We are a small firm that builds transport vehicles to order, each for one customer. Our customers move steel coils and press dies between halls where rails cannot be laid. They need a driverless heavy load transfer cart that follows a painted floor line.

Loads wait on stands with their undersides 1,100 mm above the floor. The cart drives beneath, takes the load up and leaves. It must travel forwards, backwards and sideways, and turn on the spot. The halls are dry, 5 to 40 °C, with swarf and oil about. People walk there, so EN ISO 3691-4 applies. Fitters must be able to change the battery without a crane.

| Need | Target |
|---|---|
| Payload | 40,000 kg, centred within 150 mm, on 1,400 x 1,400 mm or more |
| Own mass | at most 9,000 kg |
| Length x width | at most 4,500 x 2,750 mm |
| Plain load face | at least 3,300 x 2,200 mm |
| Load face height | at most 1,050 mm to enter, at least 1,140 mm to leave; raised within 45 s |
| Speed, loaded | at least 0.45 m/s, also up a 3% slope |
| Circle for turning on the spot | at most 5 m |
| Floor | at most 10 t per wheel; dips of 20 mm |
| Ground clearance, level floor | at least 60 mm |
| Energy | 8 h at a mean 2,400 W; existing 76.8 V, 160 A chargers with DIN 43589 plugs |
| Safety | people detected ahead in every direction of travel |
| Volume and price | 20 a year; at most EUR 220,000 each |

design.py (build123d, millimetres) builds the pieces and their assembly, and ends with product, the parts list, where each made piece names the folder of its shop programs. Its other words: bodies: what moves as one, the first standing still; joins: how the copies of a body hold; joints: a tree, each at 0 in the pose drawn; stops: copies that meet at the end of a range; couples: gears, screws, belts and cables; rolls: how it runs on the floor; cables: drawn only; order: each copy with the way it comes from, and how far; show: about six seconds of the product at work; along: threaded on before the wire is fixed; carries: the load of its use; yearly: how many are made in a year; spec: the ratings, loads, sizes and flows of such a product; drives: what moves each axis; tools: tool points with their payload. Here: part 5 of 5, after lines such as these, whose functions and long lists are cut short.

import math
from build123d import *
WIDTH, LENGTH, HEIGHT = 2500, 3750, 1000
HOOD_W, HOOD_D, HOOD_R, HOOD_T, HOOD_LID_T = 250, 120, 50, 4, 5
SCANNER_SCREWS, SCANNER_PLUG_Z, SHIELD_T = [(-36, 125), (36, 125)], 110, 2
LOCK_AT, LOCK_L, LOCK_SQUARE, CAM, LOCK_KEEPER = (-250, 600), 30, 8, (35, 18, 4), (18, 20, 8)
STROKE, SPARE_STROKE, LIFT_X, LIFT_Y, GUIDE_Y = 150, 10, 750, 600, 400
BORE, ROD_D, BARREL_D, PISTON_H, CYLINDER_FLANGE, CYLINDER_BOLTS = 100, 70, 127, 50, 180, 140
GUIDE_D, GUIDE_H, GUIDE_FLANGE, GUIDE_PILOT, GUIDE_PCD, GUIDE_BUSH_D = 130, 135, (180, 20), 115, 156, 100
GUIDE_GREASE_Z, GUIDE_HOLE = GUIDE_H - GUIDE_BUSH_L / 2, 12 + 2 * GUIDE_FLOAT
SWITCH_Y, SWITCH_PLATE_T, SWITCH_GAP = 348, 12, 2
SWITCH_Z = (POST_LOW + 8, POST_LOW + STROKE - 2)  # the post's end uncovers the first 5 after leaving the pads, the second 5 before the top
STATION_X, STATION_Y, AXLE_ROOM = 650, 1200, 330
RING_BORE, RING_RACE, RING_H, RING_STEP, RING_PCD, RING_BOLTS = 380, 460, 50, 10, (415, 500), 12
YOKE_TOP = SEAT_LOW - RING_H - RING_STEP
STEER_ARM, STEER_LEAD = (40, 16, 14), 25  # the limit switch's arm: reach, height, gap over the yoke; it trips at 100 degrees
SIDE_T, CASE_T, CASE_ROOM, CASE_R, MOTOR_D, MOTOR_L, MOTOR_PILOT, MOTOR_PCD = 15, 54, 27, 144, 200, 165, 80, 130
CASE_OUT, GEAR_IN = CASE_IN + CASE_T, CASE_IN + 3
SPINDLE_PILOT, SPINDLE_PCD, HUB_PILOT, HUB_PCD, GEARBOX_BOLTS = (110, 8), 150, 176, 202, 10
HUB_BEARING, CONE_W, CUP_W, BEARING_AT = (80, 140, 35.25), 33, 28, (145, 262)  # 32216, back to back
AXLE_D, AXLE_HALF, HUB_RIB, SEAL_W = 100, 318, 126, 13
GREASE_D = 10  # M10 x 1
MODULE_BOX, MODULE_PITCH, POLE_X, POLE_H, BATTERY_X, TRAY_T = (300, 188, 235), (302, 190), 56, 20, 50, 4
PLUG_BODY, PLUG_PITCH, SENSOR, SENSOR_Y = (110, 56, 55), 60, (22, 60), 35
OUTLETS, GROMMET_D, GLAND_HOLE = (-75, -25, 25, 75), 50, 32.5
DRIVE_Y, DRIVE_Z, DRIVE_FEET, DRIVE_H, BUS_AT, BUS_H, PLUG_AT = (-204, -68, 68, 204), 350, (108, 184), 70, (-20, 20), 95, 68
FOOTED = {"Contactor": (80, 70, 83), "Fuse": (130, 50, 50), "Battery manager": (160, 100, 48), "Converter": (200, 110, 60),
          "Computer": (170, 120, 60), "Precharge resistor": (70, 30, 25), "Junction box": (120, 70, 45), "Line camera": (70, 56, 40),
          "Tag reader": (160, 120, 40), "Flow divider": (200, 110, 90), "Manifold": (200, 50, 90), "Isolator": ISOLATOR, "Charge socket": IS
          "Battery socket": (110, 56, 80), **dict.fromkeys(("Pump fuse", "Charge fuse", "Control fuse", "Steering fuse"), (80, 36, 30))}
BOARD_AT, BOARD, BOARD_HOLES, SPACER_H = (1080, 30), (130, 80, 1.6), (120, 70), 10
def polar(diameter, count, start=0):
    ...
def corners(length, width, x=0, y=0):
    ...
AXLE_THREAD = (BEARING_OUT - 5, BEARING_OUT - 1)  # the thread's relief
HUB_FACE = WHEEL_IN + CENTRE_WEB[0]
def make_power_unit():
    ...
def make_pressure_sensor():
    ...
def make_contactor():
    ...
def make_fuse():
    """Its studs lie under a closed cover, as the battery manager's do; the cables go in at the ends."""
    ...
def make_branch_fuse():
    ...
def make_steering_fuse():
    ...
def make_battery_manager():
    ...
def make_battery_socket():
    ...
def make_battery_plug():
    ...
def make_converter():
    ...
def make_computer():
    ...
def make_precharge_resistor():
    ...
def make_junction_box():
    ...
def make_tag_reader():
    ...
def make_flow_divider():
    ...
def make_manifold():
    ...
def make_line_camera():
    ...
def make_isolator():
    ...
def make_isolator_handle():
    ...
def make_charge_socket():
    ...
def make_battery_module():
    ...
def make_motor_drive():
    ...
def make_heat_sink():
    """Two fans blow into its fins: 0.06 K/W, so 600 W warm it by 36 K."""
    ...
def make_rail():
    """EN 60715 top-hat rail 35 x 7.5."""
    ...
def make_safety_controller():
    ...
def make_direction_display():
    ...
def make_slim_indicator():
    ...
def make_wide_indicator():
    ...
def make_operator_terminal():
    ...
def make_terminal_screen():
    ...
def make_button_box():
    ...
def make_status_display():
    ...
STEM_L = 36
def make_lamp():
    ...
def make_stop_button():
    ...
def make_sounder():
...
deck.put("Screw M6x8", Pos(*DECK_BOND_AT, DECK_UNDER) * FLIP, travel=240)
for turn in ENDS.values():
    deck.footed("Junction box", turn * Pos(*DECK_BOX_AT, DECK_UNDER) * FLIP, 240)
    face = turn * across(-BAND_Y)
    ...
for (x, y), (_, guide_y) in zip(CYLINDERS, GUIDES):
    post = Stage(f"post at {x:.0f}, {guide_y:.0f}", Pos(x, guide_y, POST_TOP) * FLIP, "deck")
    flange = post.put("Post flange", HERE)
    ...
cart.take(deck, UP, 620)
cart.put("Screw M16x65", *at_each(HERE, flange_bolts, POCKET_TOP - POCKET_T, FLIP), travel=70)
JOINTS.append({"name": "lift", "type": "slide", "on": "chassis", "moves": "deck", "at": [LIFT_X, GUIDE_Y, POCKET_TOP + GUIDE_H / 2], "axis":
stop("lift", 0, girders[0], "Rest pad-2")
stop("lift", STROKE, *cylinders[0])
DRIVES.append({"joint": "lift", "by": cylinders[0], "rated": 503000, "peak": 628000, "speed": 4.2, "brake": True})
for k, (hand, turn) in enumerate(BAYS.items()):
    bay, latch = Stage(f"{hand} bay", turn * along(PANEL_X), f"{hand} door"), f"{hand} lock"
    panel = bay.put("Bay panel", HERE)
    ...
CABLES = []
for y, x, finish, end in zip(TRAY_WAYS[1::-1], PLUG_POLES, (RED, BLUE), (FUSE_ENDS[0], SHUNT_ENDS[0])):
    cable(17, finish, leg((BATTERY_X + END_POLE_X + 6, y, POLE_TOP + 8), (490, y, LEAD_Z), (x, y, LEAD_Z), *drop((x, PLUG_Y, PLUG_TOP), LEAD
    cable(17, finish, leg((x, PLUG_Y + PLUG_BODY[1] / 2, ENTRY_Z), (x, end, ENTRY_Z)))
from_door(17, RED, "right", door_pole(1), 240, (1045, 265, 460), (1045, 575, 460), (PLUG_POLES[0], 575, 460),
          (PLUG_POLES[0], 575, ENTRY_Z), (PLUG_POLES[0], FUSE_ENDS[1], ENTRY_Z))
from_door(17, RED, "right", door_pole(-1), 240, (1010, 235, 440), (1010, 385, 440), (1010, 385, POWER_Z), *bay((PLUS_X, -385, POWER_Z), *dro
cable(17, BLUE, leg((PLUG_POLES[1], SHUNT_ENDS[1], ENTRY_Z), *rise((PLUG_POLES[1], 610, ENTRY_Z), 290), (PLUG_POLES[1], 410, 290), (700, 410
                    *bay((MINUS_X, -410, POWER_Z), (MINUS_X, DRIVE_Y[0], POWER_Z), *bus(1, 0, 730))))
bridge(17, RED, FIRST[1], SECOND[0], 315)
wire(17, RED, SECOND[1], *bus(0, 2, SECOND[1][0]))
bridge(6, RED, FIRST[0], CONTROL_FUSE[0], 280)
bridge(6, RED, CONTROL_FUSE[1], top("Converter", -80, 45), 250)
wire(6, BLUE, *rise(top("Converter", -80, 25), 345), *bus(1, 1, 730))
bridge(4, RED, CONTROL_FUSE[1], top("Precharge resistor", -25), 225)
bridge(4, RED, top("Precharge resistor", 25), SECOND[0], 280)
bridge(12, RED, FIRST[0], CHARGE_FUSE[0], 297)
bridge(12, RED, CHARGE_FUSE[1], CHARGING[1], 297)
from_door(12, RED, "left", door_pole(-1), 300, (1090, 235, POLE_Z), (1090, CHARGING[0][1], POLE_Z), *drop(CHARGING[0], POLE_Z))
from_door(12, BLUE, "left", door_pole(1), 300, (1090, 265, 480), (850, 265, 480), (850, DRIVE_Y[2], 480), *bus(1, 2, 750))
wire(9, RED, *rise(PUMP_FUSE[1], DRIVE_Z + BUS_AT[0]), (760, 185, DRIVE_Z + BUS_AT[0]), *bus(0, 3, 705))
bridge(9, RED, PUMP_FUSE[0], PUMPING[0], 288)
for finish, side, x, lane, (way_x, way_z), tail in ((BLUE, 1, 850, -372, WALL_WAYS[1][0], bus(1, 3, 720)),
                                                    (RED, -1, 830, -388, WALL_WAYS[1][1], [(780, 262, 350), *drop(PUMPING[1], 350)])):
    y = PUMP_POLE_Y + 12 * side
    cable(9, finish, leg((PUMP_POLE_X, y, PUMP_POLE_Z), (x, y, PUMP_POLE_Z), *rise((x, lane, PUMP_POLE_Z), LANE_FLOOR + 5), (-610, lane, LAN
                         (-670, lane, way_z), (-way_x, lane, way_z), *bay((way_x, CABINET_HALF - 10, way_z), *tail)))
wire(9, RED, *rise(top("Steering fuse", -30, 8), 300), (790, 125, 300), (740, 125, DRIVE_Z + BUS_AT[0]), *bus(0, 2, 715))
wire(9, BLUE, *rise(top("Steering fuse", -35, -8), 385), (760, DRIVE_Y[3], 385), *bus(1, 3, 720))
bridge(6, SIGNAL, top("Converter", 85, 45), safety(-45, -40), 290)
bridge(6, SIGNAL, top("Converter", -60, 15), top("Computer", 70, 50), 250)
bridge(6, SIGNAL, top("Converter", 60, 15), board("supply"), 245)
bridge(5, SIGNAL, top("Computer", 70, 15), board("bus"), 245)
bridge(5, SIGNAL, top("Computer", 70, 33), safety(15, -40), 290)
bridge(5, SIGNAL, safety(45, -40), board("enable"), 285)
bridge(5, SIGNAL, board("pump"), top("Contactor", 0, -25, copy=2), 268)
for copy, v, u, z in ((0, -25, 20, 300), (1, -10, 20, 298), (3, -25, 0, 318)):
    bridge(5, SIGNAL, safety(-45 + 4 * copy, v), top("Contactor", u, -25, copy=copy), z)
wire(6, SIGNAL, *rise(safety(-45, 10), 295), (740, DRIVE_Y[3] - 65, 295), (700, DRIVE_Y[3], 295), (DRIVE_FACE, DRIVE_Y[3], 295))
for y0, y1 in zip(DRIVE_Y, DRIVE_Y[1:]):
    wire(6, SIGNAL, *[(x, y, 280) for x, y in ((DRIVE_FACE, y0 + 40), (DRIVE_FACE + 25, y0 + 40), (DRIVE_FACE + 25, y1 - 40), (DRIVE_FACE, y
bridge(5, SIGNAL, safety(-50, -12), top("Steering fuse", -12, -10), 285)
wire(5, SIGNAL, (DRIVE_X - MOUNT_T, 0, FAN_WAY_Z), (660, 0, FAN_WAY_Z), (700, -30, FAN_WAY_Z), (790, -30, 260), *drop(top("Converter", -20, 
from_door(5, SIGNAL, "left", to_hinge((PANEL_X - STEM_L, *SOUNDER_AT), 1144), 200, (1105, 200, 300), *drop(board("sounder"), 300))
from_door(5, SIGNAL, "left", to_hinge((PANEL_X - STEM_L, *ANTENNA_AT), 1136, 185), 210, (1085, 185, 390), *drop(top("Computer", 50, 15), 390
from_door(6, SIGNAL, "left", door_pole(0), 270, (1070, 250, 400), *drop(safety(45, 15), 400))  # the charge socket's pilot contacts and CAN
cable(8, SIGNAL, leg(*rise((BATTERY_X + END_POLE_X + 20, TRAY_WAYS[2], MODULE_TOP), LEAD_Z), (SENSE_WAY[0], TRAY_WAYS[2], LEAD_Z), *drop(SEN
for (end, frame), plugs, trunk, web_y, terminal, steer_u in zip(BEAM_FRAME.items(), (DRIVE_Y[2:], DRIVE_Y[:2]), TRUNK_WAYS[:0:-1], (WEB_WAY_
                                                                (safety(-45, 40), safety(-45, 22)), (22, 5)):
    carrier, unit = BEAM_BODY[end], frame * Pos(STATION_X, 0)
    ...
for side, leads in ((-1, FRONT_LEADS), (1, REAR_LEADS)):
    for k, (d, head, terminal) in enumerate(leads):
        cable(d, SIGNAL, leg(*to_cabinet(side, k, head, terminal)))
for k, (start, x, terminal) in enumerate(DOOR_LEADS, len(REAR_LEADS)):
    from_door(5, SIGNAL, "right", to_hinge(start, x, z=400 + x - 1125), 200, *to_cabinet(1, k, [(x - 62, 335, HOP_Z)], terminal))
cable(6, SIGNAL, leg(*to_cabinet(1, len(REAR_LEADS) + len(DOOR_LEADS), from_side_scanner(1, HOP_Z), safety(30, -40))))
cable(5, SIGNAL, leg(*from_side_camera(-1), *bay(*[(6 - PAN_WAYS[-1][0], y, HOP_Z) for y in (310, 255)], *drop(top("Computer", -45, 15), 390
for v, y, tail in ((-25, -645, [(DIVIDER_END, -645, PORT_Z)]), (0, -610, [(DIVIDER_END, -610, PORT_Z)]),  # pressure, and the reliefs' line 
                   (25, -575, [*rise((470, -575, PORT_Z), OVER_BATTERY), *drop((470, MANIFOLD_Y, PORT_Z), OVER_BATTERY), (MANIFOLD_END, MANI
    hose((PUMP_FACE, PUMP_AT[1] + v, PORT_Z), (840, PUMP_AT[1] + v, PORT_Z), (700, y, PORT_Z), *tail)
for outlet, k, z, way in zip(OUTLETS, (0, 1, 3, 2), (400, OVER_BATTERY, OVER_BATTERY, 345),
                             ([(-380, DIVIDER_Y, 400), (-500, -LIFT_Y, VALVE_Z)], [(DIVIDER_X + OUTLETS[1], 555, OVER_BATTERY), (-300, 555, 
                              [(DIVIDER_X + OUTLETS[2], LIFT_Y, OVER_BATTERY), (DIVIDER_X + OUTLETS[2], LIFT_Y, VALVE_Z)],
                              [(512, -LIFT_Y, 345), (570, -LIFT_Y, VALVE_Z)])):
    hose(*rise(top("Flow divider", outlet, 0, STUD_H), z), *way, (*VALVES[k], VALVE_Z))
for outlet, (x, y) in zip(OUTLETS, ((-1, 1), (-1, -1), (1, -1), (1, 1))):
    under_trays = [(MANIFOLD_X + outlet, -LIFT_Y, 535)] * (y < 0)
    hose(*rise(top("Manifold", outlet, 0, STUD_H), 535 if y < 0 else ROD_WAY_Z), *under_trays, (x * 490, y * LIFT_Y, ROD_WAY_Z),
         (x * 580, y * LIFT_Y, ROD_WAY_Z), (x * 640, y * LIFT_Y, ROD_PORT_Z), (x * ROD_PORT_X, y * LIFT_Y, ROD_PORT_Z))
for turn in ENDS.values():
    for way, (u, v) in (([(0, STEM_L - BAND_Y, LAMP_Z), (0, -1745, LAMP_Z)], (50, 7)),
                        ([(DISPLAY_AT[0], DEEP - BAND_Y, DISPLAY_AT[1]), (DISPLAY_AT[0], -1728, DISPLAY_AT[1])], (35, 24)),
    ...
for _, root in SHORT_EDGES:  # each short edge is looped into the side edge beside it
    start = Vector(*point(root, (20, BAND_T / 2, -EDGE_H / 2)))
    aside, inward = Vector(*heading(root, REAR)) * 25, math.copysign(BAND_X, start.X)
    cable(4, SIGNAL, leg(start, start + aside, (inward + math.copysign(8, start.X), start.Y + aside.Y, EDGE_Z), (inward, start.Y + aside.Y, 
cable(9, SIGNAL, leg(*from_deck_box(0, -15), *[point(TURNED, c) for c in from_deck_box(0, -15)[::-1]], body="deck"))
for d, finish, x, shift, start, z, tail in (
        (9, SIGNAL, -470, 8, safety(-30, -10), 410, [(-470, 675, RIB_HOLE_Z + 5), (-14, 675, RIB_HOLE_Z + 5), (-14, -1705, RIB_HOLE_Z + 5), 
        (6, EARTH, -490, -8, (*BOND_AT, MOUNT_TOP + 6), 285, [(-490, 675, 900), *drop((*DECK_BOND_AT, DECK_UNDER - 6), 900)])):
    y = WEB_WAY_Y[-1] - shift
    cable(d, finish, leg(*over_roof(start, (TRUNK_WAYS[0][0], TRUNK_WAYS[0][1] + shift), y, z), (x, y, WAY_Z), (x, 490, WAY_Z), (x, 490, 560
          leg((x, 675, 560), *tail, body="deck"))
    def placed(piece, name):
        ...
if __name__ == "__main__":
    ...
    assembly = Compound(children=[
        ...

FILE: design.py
        *placed(make_power_unit(), "Power unit"),  # Power unit
        *placed(make_flow_divider(), "Flow divider"),  # Flow divider
        *placed(make_pressure_sensor(), "Pressure sensor"),  # Pressure sensor
        *placed(make_manifold(), "Manifold"),  # Manifold
        *placed(make_battery_module(), "Battery module"),  # Battery module
        *placed(make_motor_drive(), "Motor drive"),  # Motor drive
        *placed(make_heat_sink(), "Heat sink"),  # Heat sink
        *placed(make_contactor(), "Contactor"),  # Contactor
        *placed(make_fuse(), "Fuse"),  # Fuse
        *placed(make_branch_fuse(), "Pump fuse"),  # Pump fuse
        *placed(make_branch_fuse(), "Charge fuse"),  # Charge fuse
        *placed(make_branch_fuse(), "Control fuse"),  # Control fuse
        *placed(make_steering_fuse(), "Steering fuse"),  # Steering fuse
        *placed(make_battery_manager(), "Battery manager"),  # Battery manager
        *placed(make_battery_socket(), "Battery socket"),  # Battery socket
        *placed(make_battery_plug(), "Battery plug"),  # Battery plug
        *placed(make_converter(), "Converter"),  # Converter
        *placed(make_computer(), "Computer"),  # Computer
        *placed(make_precharge_resistor(), "Precharge resistor"),  # Precharge resistor
        *placed(make_rail(), "Rail"),  # Rail
        *placed(make_safety_controller(), "Safety controller"),  # Safety controller
        *placed(make_junction_box(), "Junction box"),  # Junction box
        *placed(make_tag_reader(), "Tag reader"),  # Tag reader
        *placed(make_line_camera(), "Line camera"),  # Line camera
        *placed(make_laser_scanner(), "Laser scanner"),  # Laser scanner
        *placed(make_isolator(), "Isolator"),  # Isolator
        *placed(make_isolator_handle(), "Isolator handle"),  # Isolator handle
        *placed(make_charge_socket(), "Charge socket"),  # Charge socket
        *placed(make_operator_terminal(), "Operator terminal"),  # Operator terminal
        *placed(make_terminal_screen(), "Terminal screen"),  # Terminal screen
        *placed(make_button_box(), "Button box"),  # Button box
        *placed(make_direction_display(), "Direction display"),  # Direction display
        *placed(make_slim_indicator(), "Slim indicator"),  # Slim indicator
        *placed(make_wide_indicator(), "Wide indicator"),  # Wide indicator
        *placed(make_status_display(), "Status display"),  # Status display
        *placed(make_lamp(), "Lamp"),  # Lamp
        *placed(make_stop_button(), "Stop button"),  # Stop button
        *placed(make_sounder(), "Sounder"),  # Sounder
        *placed(make_antenna(), "Antenna"),  # Antenna
        *placed(make_earthing_strap(), "Earthing strap"),  # Earthing strap
    ])

S355, S235, CRMO, GEAR_STEEL = "structural steel S355", "mild steel S235", "alloy steel 42CrMo4", "case-hardening steel 16MnCr5"
BRONZE, CAST = "phosphor bronze", "cast steel"
GREEN, MESH, FRAME, BLACK, GREY, RED_PAINT = "#0cba0c paint", "#0b5e10 paint", "#141614 paint", "black paint", "light grey paint", "#a01410 paint"
STEEL, ZINC, BLACK_CASE = "steel", "zinc steel", "black plastic"
GEARED_RING = "sealed four-point ball slewing ring 380x564x60, 92 hardened teeth of module 6"
STEERING = ("steering servo motor 80 V 1.5 kW 3000 rpm, geared 315:1, with pinion of 18 teeth and module 6, spring-applied brake, "
            "two-channel absolute encoder, and built-in drive with CAN and safe torque off")
TYRE = "polyurethane press-on tyre 440x200x285.75, 95 Shore A"
MOTOR = "permanent-magnet motor 80 V 5 kW 3000 rpm with spring-applied 32 Nm brake and encoder"
GEARBOX = "two-stage planetary wheel gearbox 36:1 with taper roller bearings and lip seal"
CYLINDER = "double-acting hydraulic cylinder 100/70x160, 250 bar, with spherical rod eye and 24 V holding valve"
POWER_UNIT = "hydraulic power unit 80 V 3 kW, 8 L/min, 8 L tank, with 24 V reversing valve, lowering brake valve, hand pump and 200 and 30 bar reliefs"
ISOLATOR_SWITCH = "battery isolator switch 96 V 400 A with closed terminal box"
CONNECTOR = "DIN 43589 battery connector 80 V 320 A, touch-proof plug and socket"
LOCK = "quarter-turn lock M22x30 with 8 square and friction spring"
OPERATOR_PANEL = "touch terminal 7 in, 24 V"


def made(folder, material, finish, **more):
    return {"folder": folder, "material": material, "finish": finish, **more}


def bought(name, finish, grams, threads=(), **more):
    return {"bought": name, "finish": finish, "grams": grams, **({"threads": threads} if threads else {}), **more}


def thread(d, pitch, z0, z1, points=((0, 0),), male=False):
    return [{"male": male, "d": d, "pitch": pitch, "from": [x, y, z0], "to": [x, y, z1]} for x, y in points]


OUTER_THREADS = thread(16, 2, 0, 32, polar(RING_PCD[1], RING_BOLTS))
INNER_THREADS = thread(16, 2, RING_H + RING_STEP, RING_H + RING_STEP - 32, polar(RING_PCD[0], RING_BOLTS))
STEM_THREAD = thread(22, 1.5, 0, -STEM_L, male=True)
POST_THREAD = [{"male": False, "d": 12, "pitch": 1, "from": [-STEER_LEAD, YOKE_TOP + STEER_ARM[2], 0], "to": [-STEER_LEAD, YOKE_TOP + sum(STEER_ARM[1:]), 0]}]
NIPPLE_THREAD = [{"male": False, "d": GREASE_D, "pitch": 1, "from": [0, -GUIDE_D / 2, GUIDE_GREASE_Z], "to": [0, -GUIDE_BUSH_D / 2, GUIDE_GREASE_Z]}]
SWITCH_THREADS = thread(12, 1, 0, SWITCH_PLATE_T, [(0, z) for z in SWITCH_Z])
AXLE_THREADS = [t for side in (-1, 1) for t in thread(HUB_BEARING[0], 2, side * AXLE_HALF, side * AXLE_THREAD[1], male=True)]
PAYLOAD = 40000


def steered(drive, caster):
    """Swivel angles, front and rear, of the drive units and of the casters."""
    return {f"{end} {unit} swivel": angle for unit, angles in (("drive", drive), ("caster", caster)) for end, angle in zip(ENDS, angles)}


SPIN = math.degrees(math.atan2(STATION_Y, STATION_X))  # the wheels' angle for turning on the spot


product = {
    "name": "Heavy load transfer cart, 40 t",
    "yearly": 20,
    "pieces": {
        "Floor pan": made("floor_pan", S355, FRAME),
        "Bulkhead": made("bulkhead", S355, FRAME),
        "Bay web": made("bay_web", S355, FRAME),
        "Side beam": made("side_beam", S355, FRAME),
        "Cross member": made("cross_member", S355, FRAME),
        "Beam cap": made("beam_cap", S355, FRAME),
        "Pocket plate": made("pocket_plate", S355, FRAME),
        "Switch plate": made("switch_plate", S355, FRAME, threads=SWITCH_THREADS),
        "Rest pad": made("rest_pad", S355, FRAME),
        "Bay post": made("bay_post", S235, GREEN),
        "Bay roof": made("bay_roof", S235, FRAME),
        "Lock keeper": made("lock_keeper", S235, GREEN),
        "Cable channel": made("cable_channel", S235, FRAME),
        "Channel hanger": made("channel_hanger", S355, FRAME),
        "Seat plate": made("seat_plate", S355, FRAME),
        "Fixed web": made("fixed_web", S355, FRAME),
        "Equaliser web": made("equaliser_web", S355, FRAME),
        "Pivot boss": made("pivot_boss", S355, FRAME),
        "Pivot lug": made("pivot_lug", S355, FRAME),
        "Equaliser stop": made("equaliser_stop", S355, FRAME),
        "Steering post": made("steering_post", S355, FRAME, threads=POST_THREAD),
        "Equaliser pin": made("equaliser_pin", CRMO, STEEL),
        "Rocker pin": made("rocker_pin", CRMO, STEEL),
        "Caster pin": made("caster_pin", CRMO, STEEL),
        "Pivot bush": made("pivot_bush", BRONZE, "bronze"),
        "Equaliser bush": made("equaliser_bush", BRONZE, "bronze"),
        "Keeper": made("keeper", S235, ZINC),
        "Drive yoke plate": made("drive_yoke_plate", S355, FRAME),
        "Caster yoke plate": made("caster_yoke_plate", S355, FRAME),
        "Yoke cheek": made("yoke_cheek", S355, FRAME),
        "Rocker block": made("rocker_block", S355, FRAME),
        "Rocker plate": made("rocker_plate", S355, FRAME),
        "Gear case": made("gear_case", S355, FRAME),
        "Motor pinion": made("motor_pinion", GEAR_STEEL, STEEL),
        "Idler gear": made("idler_gear", GEAR_STEEL, STEEL),
        "Input gear": made("input_gear", GEAR_STEEL, STEEL),
        "Idler pin": made("idler_pin", CRMO, STEEL),
        "Idler spacer": made("idler_spacer", S235, STEEL),
        "Wheel centre": made("wheel_centre", CAST, FRAME),
        "Caster block": made("caster_block", S355, FRAME),
        "Caster axle": made("caster_axle", CRMO, STEEL, threads=AXLE_THREADS),
        "Caster hub": made("caster_hub", CAST, FRAME),
        "Hub cap": made("hub_cap", S355, FRAME),
        "Guide housing": made("guide_housing", S355, FRAME, threads=NIPPLE_THREAD),
        "Guide bush": made("guide_bush", BRONZE, "bronze"),
        "Guide post": made("guide_post", CRMO, "chrome"),
        "Post flange": made("post_flange", S355, ZINC),
        "Clevis pin": made("clevis_pin", CRMO, STEEL),
        "Prop arm": made("prop_arm", S355, RED_PAINT),
        "Prop shaft": made("prop_shaft", S355, RED_PAINT),
        "Battery tray": made("battery_tray", S235, FRAME),
        "Battery front": made("battery_front", S235, FRAME),
        "Battery back": made("battery_back", S235, FRAME),
        "Battery lid": made("battery_lid", S235, FRAME),
        "Draw eye": made("draw_eye", S235, FRAME),
        "Battery chock": made("battery_chock", S235, FRAME),
        "Battery stop": made("battery_stop", S235, FRAME),
        "Battery link": made("battery_link", "copper", "copper"),
        "Bus bar": made("bus_bar", "copper", "copper"),
        "Cabinet shell": made("cabinet_shell", S235, GREY),
        "Cabinet end": made("cabinet_end", S235, GREY),
        "Cabinet roof": made("cabinet_roof", S235, GREY),
        "Drive plate": made("drive_plate", "aluminium 5052-H32", "aluminium"),
        "Cross tray": made("cross_tray", S235, FRAME),
        "Mounting plate": made("mounting_plate", "aluminium 5052-H32", "aluminium"),
        "Cable tray": made("cable_tray", S235, ZINC),
        "Output board": made("output_board", "FR4", "green plastic"),
        "End skirt": made("end_skirt", S235, GREEN),
        "Side skirt": made("side_skirt", S235, GREEN),
        "Left side skirt": made("left_side_skirt", S235, GREEN),
        "End ledge": made("end_ledge", S235, GREEN),
        "Side ledge": made("side_ledge", S235, GREEN),
        "Grille strip": made("grille_strip", S235, GREEN),
        "Grille bar": made("grille_bar", S235, GREEN),
        "Splash guard": made("splash_guard", S235, GREEN),
        "Strap lug": made("strap_lug", S235, GREEN),
        "Hood lug": made("hood_lug", S235, GREEN),
        "End grille": made("end_grille", S235, MESH),
        "Side grille": made("side_grille", S235, GREEN),
        "Scanner guard": made("scanner_guard", S235, GREEN),
        "Scanner hood": made("scanner_hood", S235, GREEN),
        "Hood plate": made("hood_plate", S235, GREEN),
        "Glare shield": made("glare_shield", S235, BLACK),
        "Bay panel": made("bay_panel", S235, GREEN),
        "Control plate": made("control_plate", S235, BLACK),
        "Service plate": made("service_plate", S235, BLACK),
        "Deck plate": made("deck_plate", S355, GREEN),
        "Deck girder": made("deck_girder", S355, GREEN),
        "Middle rib": made("middle_rib", S355, GREEN),
        "Outer rib": made("outer_rib", S355, GREEN),
        "End rib": made("end_rib", S355, GREEN),
        "Side band": made("side_band", S355, GREEN),
        "End band": made("end_band", S355, GREEN),
        "Stiffener": made("stiffener", S355, GREEN),
        "Stop bracket": made("stop_bracket", S355, GREEN),
        "Eye plate": made("eye_plate", S355, GREEN),
        "Eye gusset": made("eye_gusset", S355, GREEN),
        "Eye ring": made("eye_ring", S355, MESH),
        "Lift pad": made("lift_pad", S355, GREEN),
        "Clevis lug": made("clevis_lug", S355, GREEN),
        "Screw M3x8": {"bought": "ISO4762 M3x8"},
        "Screw M5x10": {"bought": "ISO4762 M5x10"},
        "Screw M5x12": {"bought": "ISO4762 M5x12"},
        "Screw M6x8": {"bought": "ISO4762 M6x8"},
        "Screw M6x10": {"bought": "ISO4762 M6x10"},
        "Screw M6x12": {"bought": "ISO4762 M6x12"},
        "Screw M6x16": {"bought": "ISO4762 M6x16"},
        "Screw M8x20": {"bought": "ISO4762 M8x20"},
        "Screw M8x40": {"bought": "ISO4762 M8x40"},
        "Screw M10x20": {"bought": "ISO4762 M10x20"},
        "Screw M12x20": {"bought": "ISO4762 M12x20"},
        "Screw M12x35": {"bought": "ISO4762 M12x35"},
        "Screw M12x55": {"bought": "ISO4762 M12x55"},
        "Screw M12x60": {"bought": "ISO4762 M12x60"},
        "Screw M16x55": {"bought": "ISO4762 M16x55"},
        "Screw M16x65": {"bought": "ISO4762 M16x65"},
        "Hood screw": {"bought": "ISO7380 M8x20", "finish": "blackened steel"},
        "Bezel screw": {"bought": "ISO10642 M4x12", "finish": "blackened steel"},
        "Nut M6": {"bought": "ISO4032 M6"},
        "Washer M12": {"bought": "ISO7089 M12"},
        "Rocker shim": bought("DIN 988 shim ring 70x90x2", STEEL, 40),
        "Pivot shim": bought("DIN 988 support washer 90x110x3.5", STEEL, 85),
        "Clevis shim": bought("DIN 988 support washer 50x62x3", STEEL, 25),
        "Clinch stud": {"bought": "STUD M6x20", "finish": GREEN},
        "Clinch nut": {"bought": "CLINCH M6"},
        "Cap seal": {"bought": "ORING 135x3"},
        "Dowel": {"bought": "ISO2338 10x24"},
        "Prop handle": {"bought": "ISO2338 10x80"},
        "Idler inner ring": {"bought": "BEARING 6205"},
        "Idler outer ring": {"bought": "BEARING 6205"},
        "Panel nut": bought("panel nut M22x1.5", ZINC, 14, thread(22, 1.5, 0, 6)),
        "Switch nut": bought("sensor locknut M12x1", ZINC, 4, thread(12, 1, 0, 4)),
        "Board spacer": bought("hexagon spacer M3x10, male and female", "brass", 2, thread(3, 0.5, 0, -6, male=True) + thread(3, 0.5, SPACER_H, 2)),
        "Key": bought("DIN 6885 parallel key 6x6x18", STEEL, 5),
        "Input key": bought("DIN 6885 parallel key 10x8x40", STEEL, 24),
        "Circlip": bought("DIN 471 circlip 50x2", "blackened steel", 10, material="spring steel", flexible=True),
        "Gear circlip": bought("DIN 471 circlip 22x1.2", "blackened steel", 2, material="spring steel", flexible=True),
        "Input circlip": bought("DIN 471 circlip 35x1.5", "blackened steel", 4, material="spring steel", flexible=True),
        "Bore circlip": bought("DIN 472 circlip 52x2", "blackened steel", 8, material="spring steel", flexible=True),
        "Fill plug": bought("DIN 908 screw plug M10x1 with sealing ring", ZINC, 7, thread(GREASE_D, 1, 0, -8, male=True)),
        "Cable gland": bought("cable gland M32x1.5 with inserts for 8 to 21", BLACK_CASE, 30, thread(32, 1.5, 0, -11, male=True), material="PA6"),
        "Gland nut": bought("gland locknut M32x1.5", BLACK_CASE, 6, thread(32, 1.5, 0, 6), material="PA6"),
        "Pan grommet": bought("cable grommet for a 50 hole in 8 plate", "black rubber", 12, material="rubber NBR"),
        "Wall grommet": bought("cable grommet for a 50 hole in 12 plate", "black rubber", 14, material="rubber NBR"),
        "Yoke grommet": bought("split cable bush for a 40 hole in 30 plate", "black rubber", 55, material="rubber NBR"),
        "Battery pad": bought("self-adhesive EPDM foam block 760x50x90", "black rubber", 330, material="foam"),
        "End edge": bought("self-adhesive safety contact edge 10x22, 2490 long, 8k2", "#0cba0c rubber", 350, material="rubber EPDM"),
        "Side edge": bought("self-adhesive safety contact edge 10x22, 3609 long, 8k2", "#0cba0c rubber", 500, material="rubber EPDM"),
        "Short edge": bought("self-adhesive safety contact edge 10x22, 155 long, with through leads", "#0cba0c rubber", 25, material="rubber EPDM"),
        "Door seal": bought("self-adhesive EPDM foam edge seal for 2 sheet, 1260 long", "black rubber", 70, material="foam"),
        "Hinge pin": bought("weld-on lift-off hinge 16x80, pin half with stop", GREEN, 125, material=S235),
        "Hinge socket": bought("weld-on lift-off hinge 16x80, socket half with heel", GREEN, 85, material=S235),
        "Lock barrel": bought(LOCK, GREEN, 55, thread(22, 1.5, 0, -LOCK_L, male=True)),
        "Lock spindle": bought(LOCK, GREEN, 28, thread(5, 0.8, -LOCK_L - CAM[2], -LOCK_L + 10)),
        "Lock cam": bought("cam 35 for a quarter-turn lock, 8 square", ZINC, 22),
        "Roller track": bought("battery roller track 48x25x1600 with guide wall, 50 kg a roller", ZINC, 5800),
        "Grease nipple": bought("DIN 71412 grease nipple M10x1", ZINC, 6, thread(GREASE_D, 1, 0, -5.5, male=True)),
        "Grommet": bought("cable grommet for a 50 hole", "black rubber", 10, material="rubber NBR"),
        "Rocker buffer": bought("rubber buffer 40x11 with stud M8", "black rubber", 55, thread(8, 1.25, 0, -20, male=True), material="rubber NBR"),
        "Pump mount": bought("anti-vibration mount 40x20, M8 stud and socket", "black rubber", 65,
                             thread(8, 1.25, 0, -10, male=True) + thread(8, 1.25, 20, 6)),
        "Geared race": bought(GEARED_RING, STEEL, 22000, OUTER_THREADS),
        "Geared inner race": bought(GEARED_RING, STEEL, 21000, INNER_THREADS),
        "Steering motor": bought(STEERING, "#6a1812 paint", 38000),
        "Steering pinion": bought(STEERING, STEEL, 6500),
        "Tyre band": bought(TYRE, STEEL, 11600),
        "Tyre": bought(TYRE, "#3a2018 rubber", 18000, material="TPU"),
        "Motor stator": bought(MOTOR, "#6a1812 paint", 16000, thread(8, 1.25, 0, -18, polar(MOTOR_PCD, 4, 45))),
        "Motor rotor": bought(MOTOR, STEEL, 7500),
        "Motor brake": bought(MOTOR, BLACK, 4500),
        "Motor encoder": bought(MOTOR, GREY, 400),
        "Gearbox spindle": bought(GEARBOX, FRAME, 21000, thread(12, 1.75, CASE_OUT, CASE_OUT + 26, polar(SPINDLE_PCD, GEARBOX_BOLTS))),
        "Gearbox hub": bought(GEARBOX, FRAME, 22000, thread(12, 1.75, HUB_FACE, HUB_FACE - 28, polar(HUB_PCD, GEARBOX_BOLTS))),
        "Gearbox input": bought(GEARBOX, STEEL, 1900),
        "Bearing cone": bought("taper roller bearing 32216", STEEL, 1450),
        "Bearing cup": bought("taper roller bearing 32216", STEEL, 650),
        "Hub seal": bought("radial shaft seal 100x140x13", "black rubber", 90, material="rubber NBR"),
        "Locknut": bought("self-locking bearing nut KMK 16, M80x2", STEEL, 400, thread(80, 2, 0, 18)),
        "Proximity switch": bought("flush inductive proximity switch M12x1, 24 V, 4 mm", "chrome", 30, thread(12, 1, 0, 55, male=True)),
        "Cylinder barrel": bought(CYLINDER, FRAME, 21000, thread(16, 2, 0, 30, corners(CYLINDER_BOLTS, CYLINDER_BOLTS))),
        "Cylinder rod": bought(CYLINDER, "chrome", 12500),
        "Power unit": bought(POWER_UNIT, "#27405f paint", 42000),
        "Flow divider": bought("four-way gear flow divider G3/8, with a 210 bar relief and a gauge port on each outlet", "aluminium", 8500,
                               thread(14, 1.5, FOOTED["Flow divider"][2], FOOTED["Flow divider"][2] - 15, [(x, SENSOR_Y) for x in OUTLETS])),
        "Pressure sensor": bought("pressure sensor 250 bar, 24 V, 4 to 20 mA, M14x1.5", STEEL, 90, thread(14, 1.5, 0, -12, male=True)),
        "Manifold": bought("hydraulic manifold, five ports G3/8", "aluminium", 2200),
        "Battery module": bought("lithium iron phosphate module 12.8 V 280 Ah with cell protection, fuse and thermistor", "#4f9a3a plastic", 26000,
                                 thread(8, 1.25, MODULE_BOX[2] + POLE_H, MODULE_BOX[2] - 2, polar(2 * POLE_X, 2))),
        "Motor drive": bought("servo drive 80 V, 75 A rated, 200 A peak, with brake output, safe torque off and CAN", BLACK_CASE, 2900,
                              thread(8, 1.25, BUS_H, BUS_H - 20, [(0, y) for y in BUS_AT])),
        "Heat sink": bought("finned heat sink 440x240x70 with two guarded fans 24 V 12 W", "aluminium", 7000),
        "Contactor": bought("DC contactor 96 V 400 A, 24 V coil", BLACK_CASE, 1300),
        "Fuse": bought("fuse 355 A 80 V in its closed holder", "white plastic", 350),
        "Pump fuse": bought("fuse 80 A 80 V in its holder", "white plastic", 120),
        "Charge fuse": bought("fuse 200 A 80 V in its holder", "white plastic", 120),
        "Control fuse": bought("fuse 15 A 80 V in its holder", "white plastic", 120),
        "Steering fuse": bought("closed distribution block 80 V with two 63 A fuses and signal terminals", "white plastic", 150),
        "Battery manager": bought("battery manager for 24 cells with covered 500 A shunt and CAN", GREY, 900),
        "Battery socket": bought(CONNECTOR, BLACK_CASE, 550),
        "Battery plug": bought(CONNECTOR, BLACK_CASE, 600),
        "Converter": bought("isolated DC converter 80 V to 24 V, 600 W, with input and output fuses", "aluminium", 1800),
        "Computer": bought("vehicle computer 24 V 25 W with CAN, Ethernet and radio", "aluminium", 1400),
        "Precharge resistor": bought("precharge resistor 47 ohm 100 W", "aluminium", 110),
        "Rail": bought("EN 60715 rail 35x7.5, 220 long", ZINC, 75),
        "Safety controller": bought("two-channel safety controller 24 V with rail clip", "yellow plastic", 550, material="PC"),
        "Junction box": bought("M12 distribution box 24 V, IP67", GREY, 300),
        "Tag reader": bought("floor tag reader 24 V", BLACK_CASE, 600),
        "Line camera": bought("line guidance camera 24 V with lamps and shroud", BLACK_CASE, 300),
        "Laser scanner": bought("safety laser scanner 24 V, 5.5 m field", BLACK_CASE, 1200, thread(6, 1, 0, 12, SCANNER_SCREWS)),
        "Isolator": bought(ISOLATOR_SWITCH, BLACK_CASE, 900),
        "Isolator handle": bought(ISOLATOR_SWITCH, "#5a0f0c plastic", 60),
        "Charge socket": bought("DIN 43589 charge socket 80 V 160 A with pilot contacts and closed terminal box", BLACK_CASE, 600),
        "Operator terminal": bought(OPERATOR_PANEL, "#8f9890 plastic", 800),
        "Terminal screen": bought(OPERATOR_PANEL, "#2c3430 plastic", 100),
        "Button box": bought("button panel 24 V with key switch, start, reset, raise and lower", "#6f7a70 plastic", 500),
        "Direction display": bought("LED matrix display 24 V 8 W", "#060814 paint", 900, material="aluminium 6063-T6"),
        "Slim indicator": bought("LED indicator strip 24 V 3 W", "#1c0604 plastic", 150),
        "Wide indicator": bought("LED indicator panel 24 V 4 W", "#140606 plastic", 220),
        "Status display": bought("three-field status display 24 V 10 W", "#7d8a7a plastic", 2500),
        "Lamp": bought("amber LED beacon 24 V 5 W", "#ffe066 plastic", 280, STEM_THREAD),
        "Stop button": bought("emergency stop button 22 mm, two break contacts", "#a01410 plastic", 70, STEM_THREAD),
        "Sounder": bought("sounder 24 V 2 W", BLACK_CASE, 120, STEM_THREAD),
        "Antenna": bought("puck antenna 2.4 and 5 GHz", BLACK_CASE, 130, STEM_THREAD),
        "Earthing strap": bought("conductive rubber earthing strap", "#4a443c rubber", 25, material="rubber NBR"),
    },
    "bodies": BODIES,
    "joins": JOINS,
    "joints": JOINTS,
    "stops": STOPS,
    "couples": COUPLES,
    "drives": DRIVES,
    "tools": [{"on": "Deck plate-1", "at": [0, 0, HEIGHT], "payload_kg": PAYLOAD}],
    "carries": [{"on": ["Deck plate-1"], "newtons": PAYLOAD * 9.81}],
    "rolls": {"along": [0, -1, 0], "wheels": WHEELS},

    # Rails; the battery's are isolated from the frame
    #   76.8 V, 260 A rated, 520 A for 2 s: six modules, battery plug, 355 A fuse, isolator, two contactors in series, bus bars; back through
    #     the battery manager's shunt and the plug. 95 mm2 (d 17). The second contactor closes first, and the precharge resistor bridges the other.
    #     With the plug pulled, all that is outside the battery's lid is dead, the main fuse too.
    #   76.8 V, 160 A: charge socket, fourth contactor, 200 A fuse, isolator; back from the minus bar. 50 mm2 (d 12). The charger stands by the wall.
    #   76.8 V, 50 A: plus bar, 80 A fuse, third contactor, pump motor, minus bar. 16 mm2 (d 9).
    #   76.8 V, 90 A for 8 s: both bars to the steering fuses, 16 mm2 (d 9). The cart steers far only at rest, so this doesn't add to full traction.
    #   76.8 V, 10 A: isolator, 15 A fuse, converter (d 6) and precharge resistor (d 4).
    #   24 V, 25 A: converter to safety controller, computer, output board and the two fans (d 5); 5 V and 3.3 V, 60 mA, are made on that board.
    #     The board fuses its logic with 1 A, and its coils (3.2 A) with 5 A.
    # Drivers and inputs; the grey and orange cables are sheathed and hold the return core too. Lugs, plugs and clips are left out
    #   4 wheel motors, 62 A rated, 125 A peak: a 75/200 A drive each. One orange cable (d 18) holds 3 x 10 mm2, the brake's
    #     pair (24 V, 1.5 A from the drive's brake output) and the encoder's pairs. The drives' logic and CAN are chained (d 6).
    #   4 steering motors, 22 A rated, 33 A peak, each with its own drive, brake and encoder: one orange cable (d 14) an axle, behind a 63 A fuse,
    #     holds 2 x 10 mm2, and CAN and safe torque off from the safety controller (d 5 to the fuse block).
    #   4 steering limit switches: the axle's junction box, then its trunk (d 9) to the safety controller.
    #   4 holding valves, reversing valve, pump contactor (0.5 to 0.7 A each), sounder, 2 deck switches: output board (d 5).
    #   4 scanners, the charge socket's pilot contacts and CAN (d 6), button box, the door's stop button, 4 pressure sensors, battery manager,
    #     coils of the main and charge contactors (d 5): safety controller.
    #   4 line cameras, tag reader, terminal, antenna: computer (d 5). Cell voltages and thermistors: battery manager (d 8, on a plug).
    #   4 stop buttons, 4 long and 12 short sensing edges (d 4), 2 lamps, 8 displays and indicators: the deck's two junction boxes (d 6), then
    #     a trunk (d 9) to the safety controller. The green and yellow lead bonds the deck to the frame, which two straps earth to the floor.
    # A stop button, a scanner, a sensing edge or the battery manager makes the safety controller take torque off the drives, open the
    # contactors and cut the board's coil supply: the brakes close by their springs and the holding valves shut.
    # While the charger's plug closes the pilot loop, the drives have no torque; the pilot parts first, and opens the charge contactor.
    # The scanner on the side of travel watches the way. The cart turns on the spot at 0.1 m/s, sounding, and all four scanners watch.
    "cables": CABLES,
    "order": cart.steps,
    # The lift takes 36 s, and a quarter turn of the steering 8 s
    "show": [
        {"move": {"roll": 1000}, "seconds": 1.2},  # under the stand
        {"move": {"lift": STROKE}, "seconds": 1},
        {"move": steered((90, 90), (90, 90)), "seconds": 0.8},  # set to travel sideways
        {"move": steered((-SPIN, -SPIN), (SPIN, SPIN)), "seconds": 0.9},  # set to turn on the spot
        {"move": steered((0, 0), (0, 0)), "seconds": 0.5},
        {"move": {"roll": 2000}, "seconds": 1.2},
        {"move": {"lift": 0}, "seconds": 0.8},
    ],
    "spec": {"size": [WIDTH + 2 * HOOD_D, LENGTH + 2 * HOOD_D, HEIGHT], "grams": 8000000, "volts": 76.8, "watts": 2400, "run_hours": 8},
}
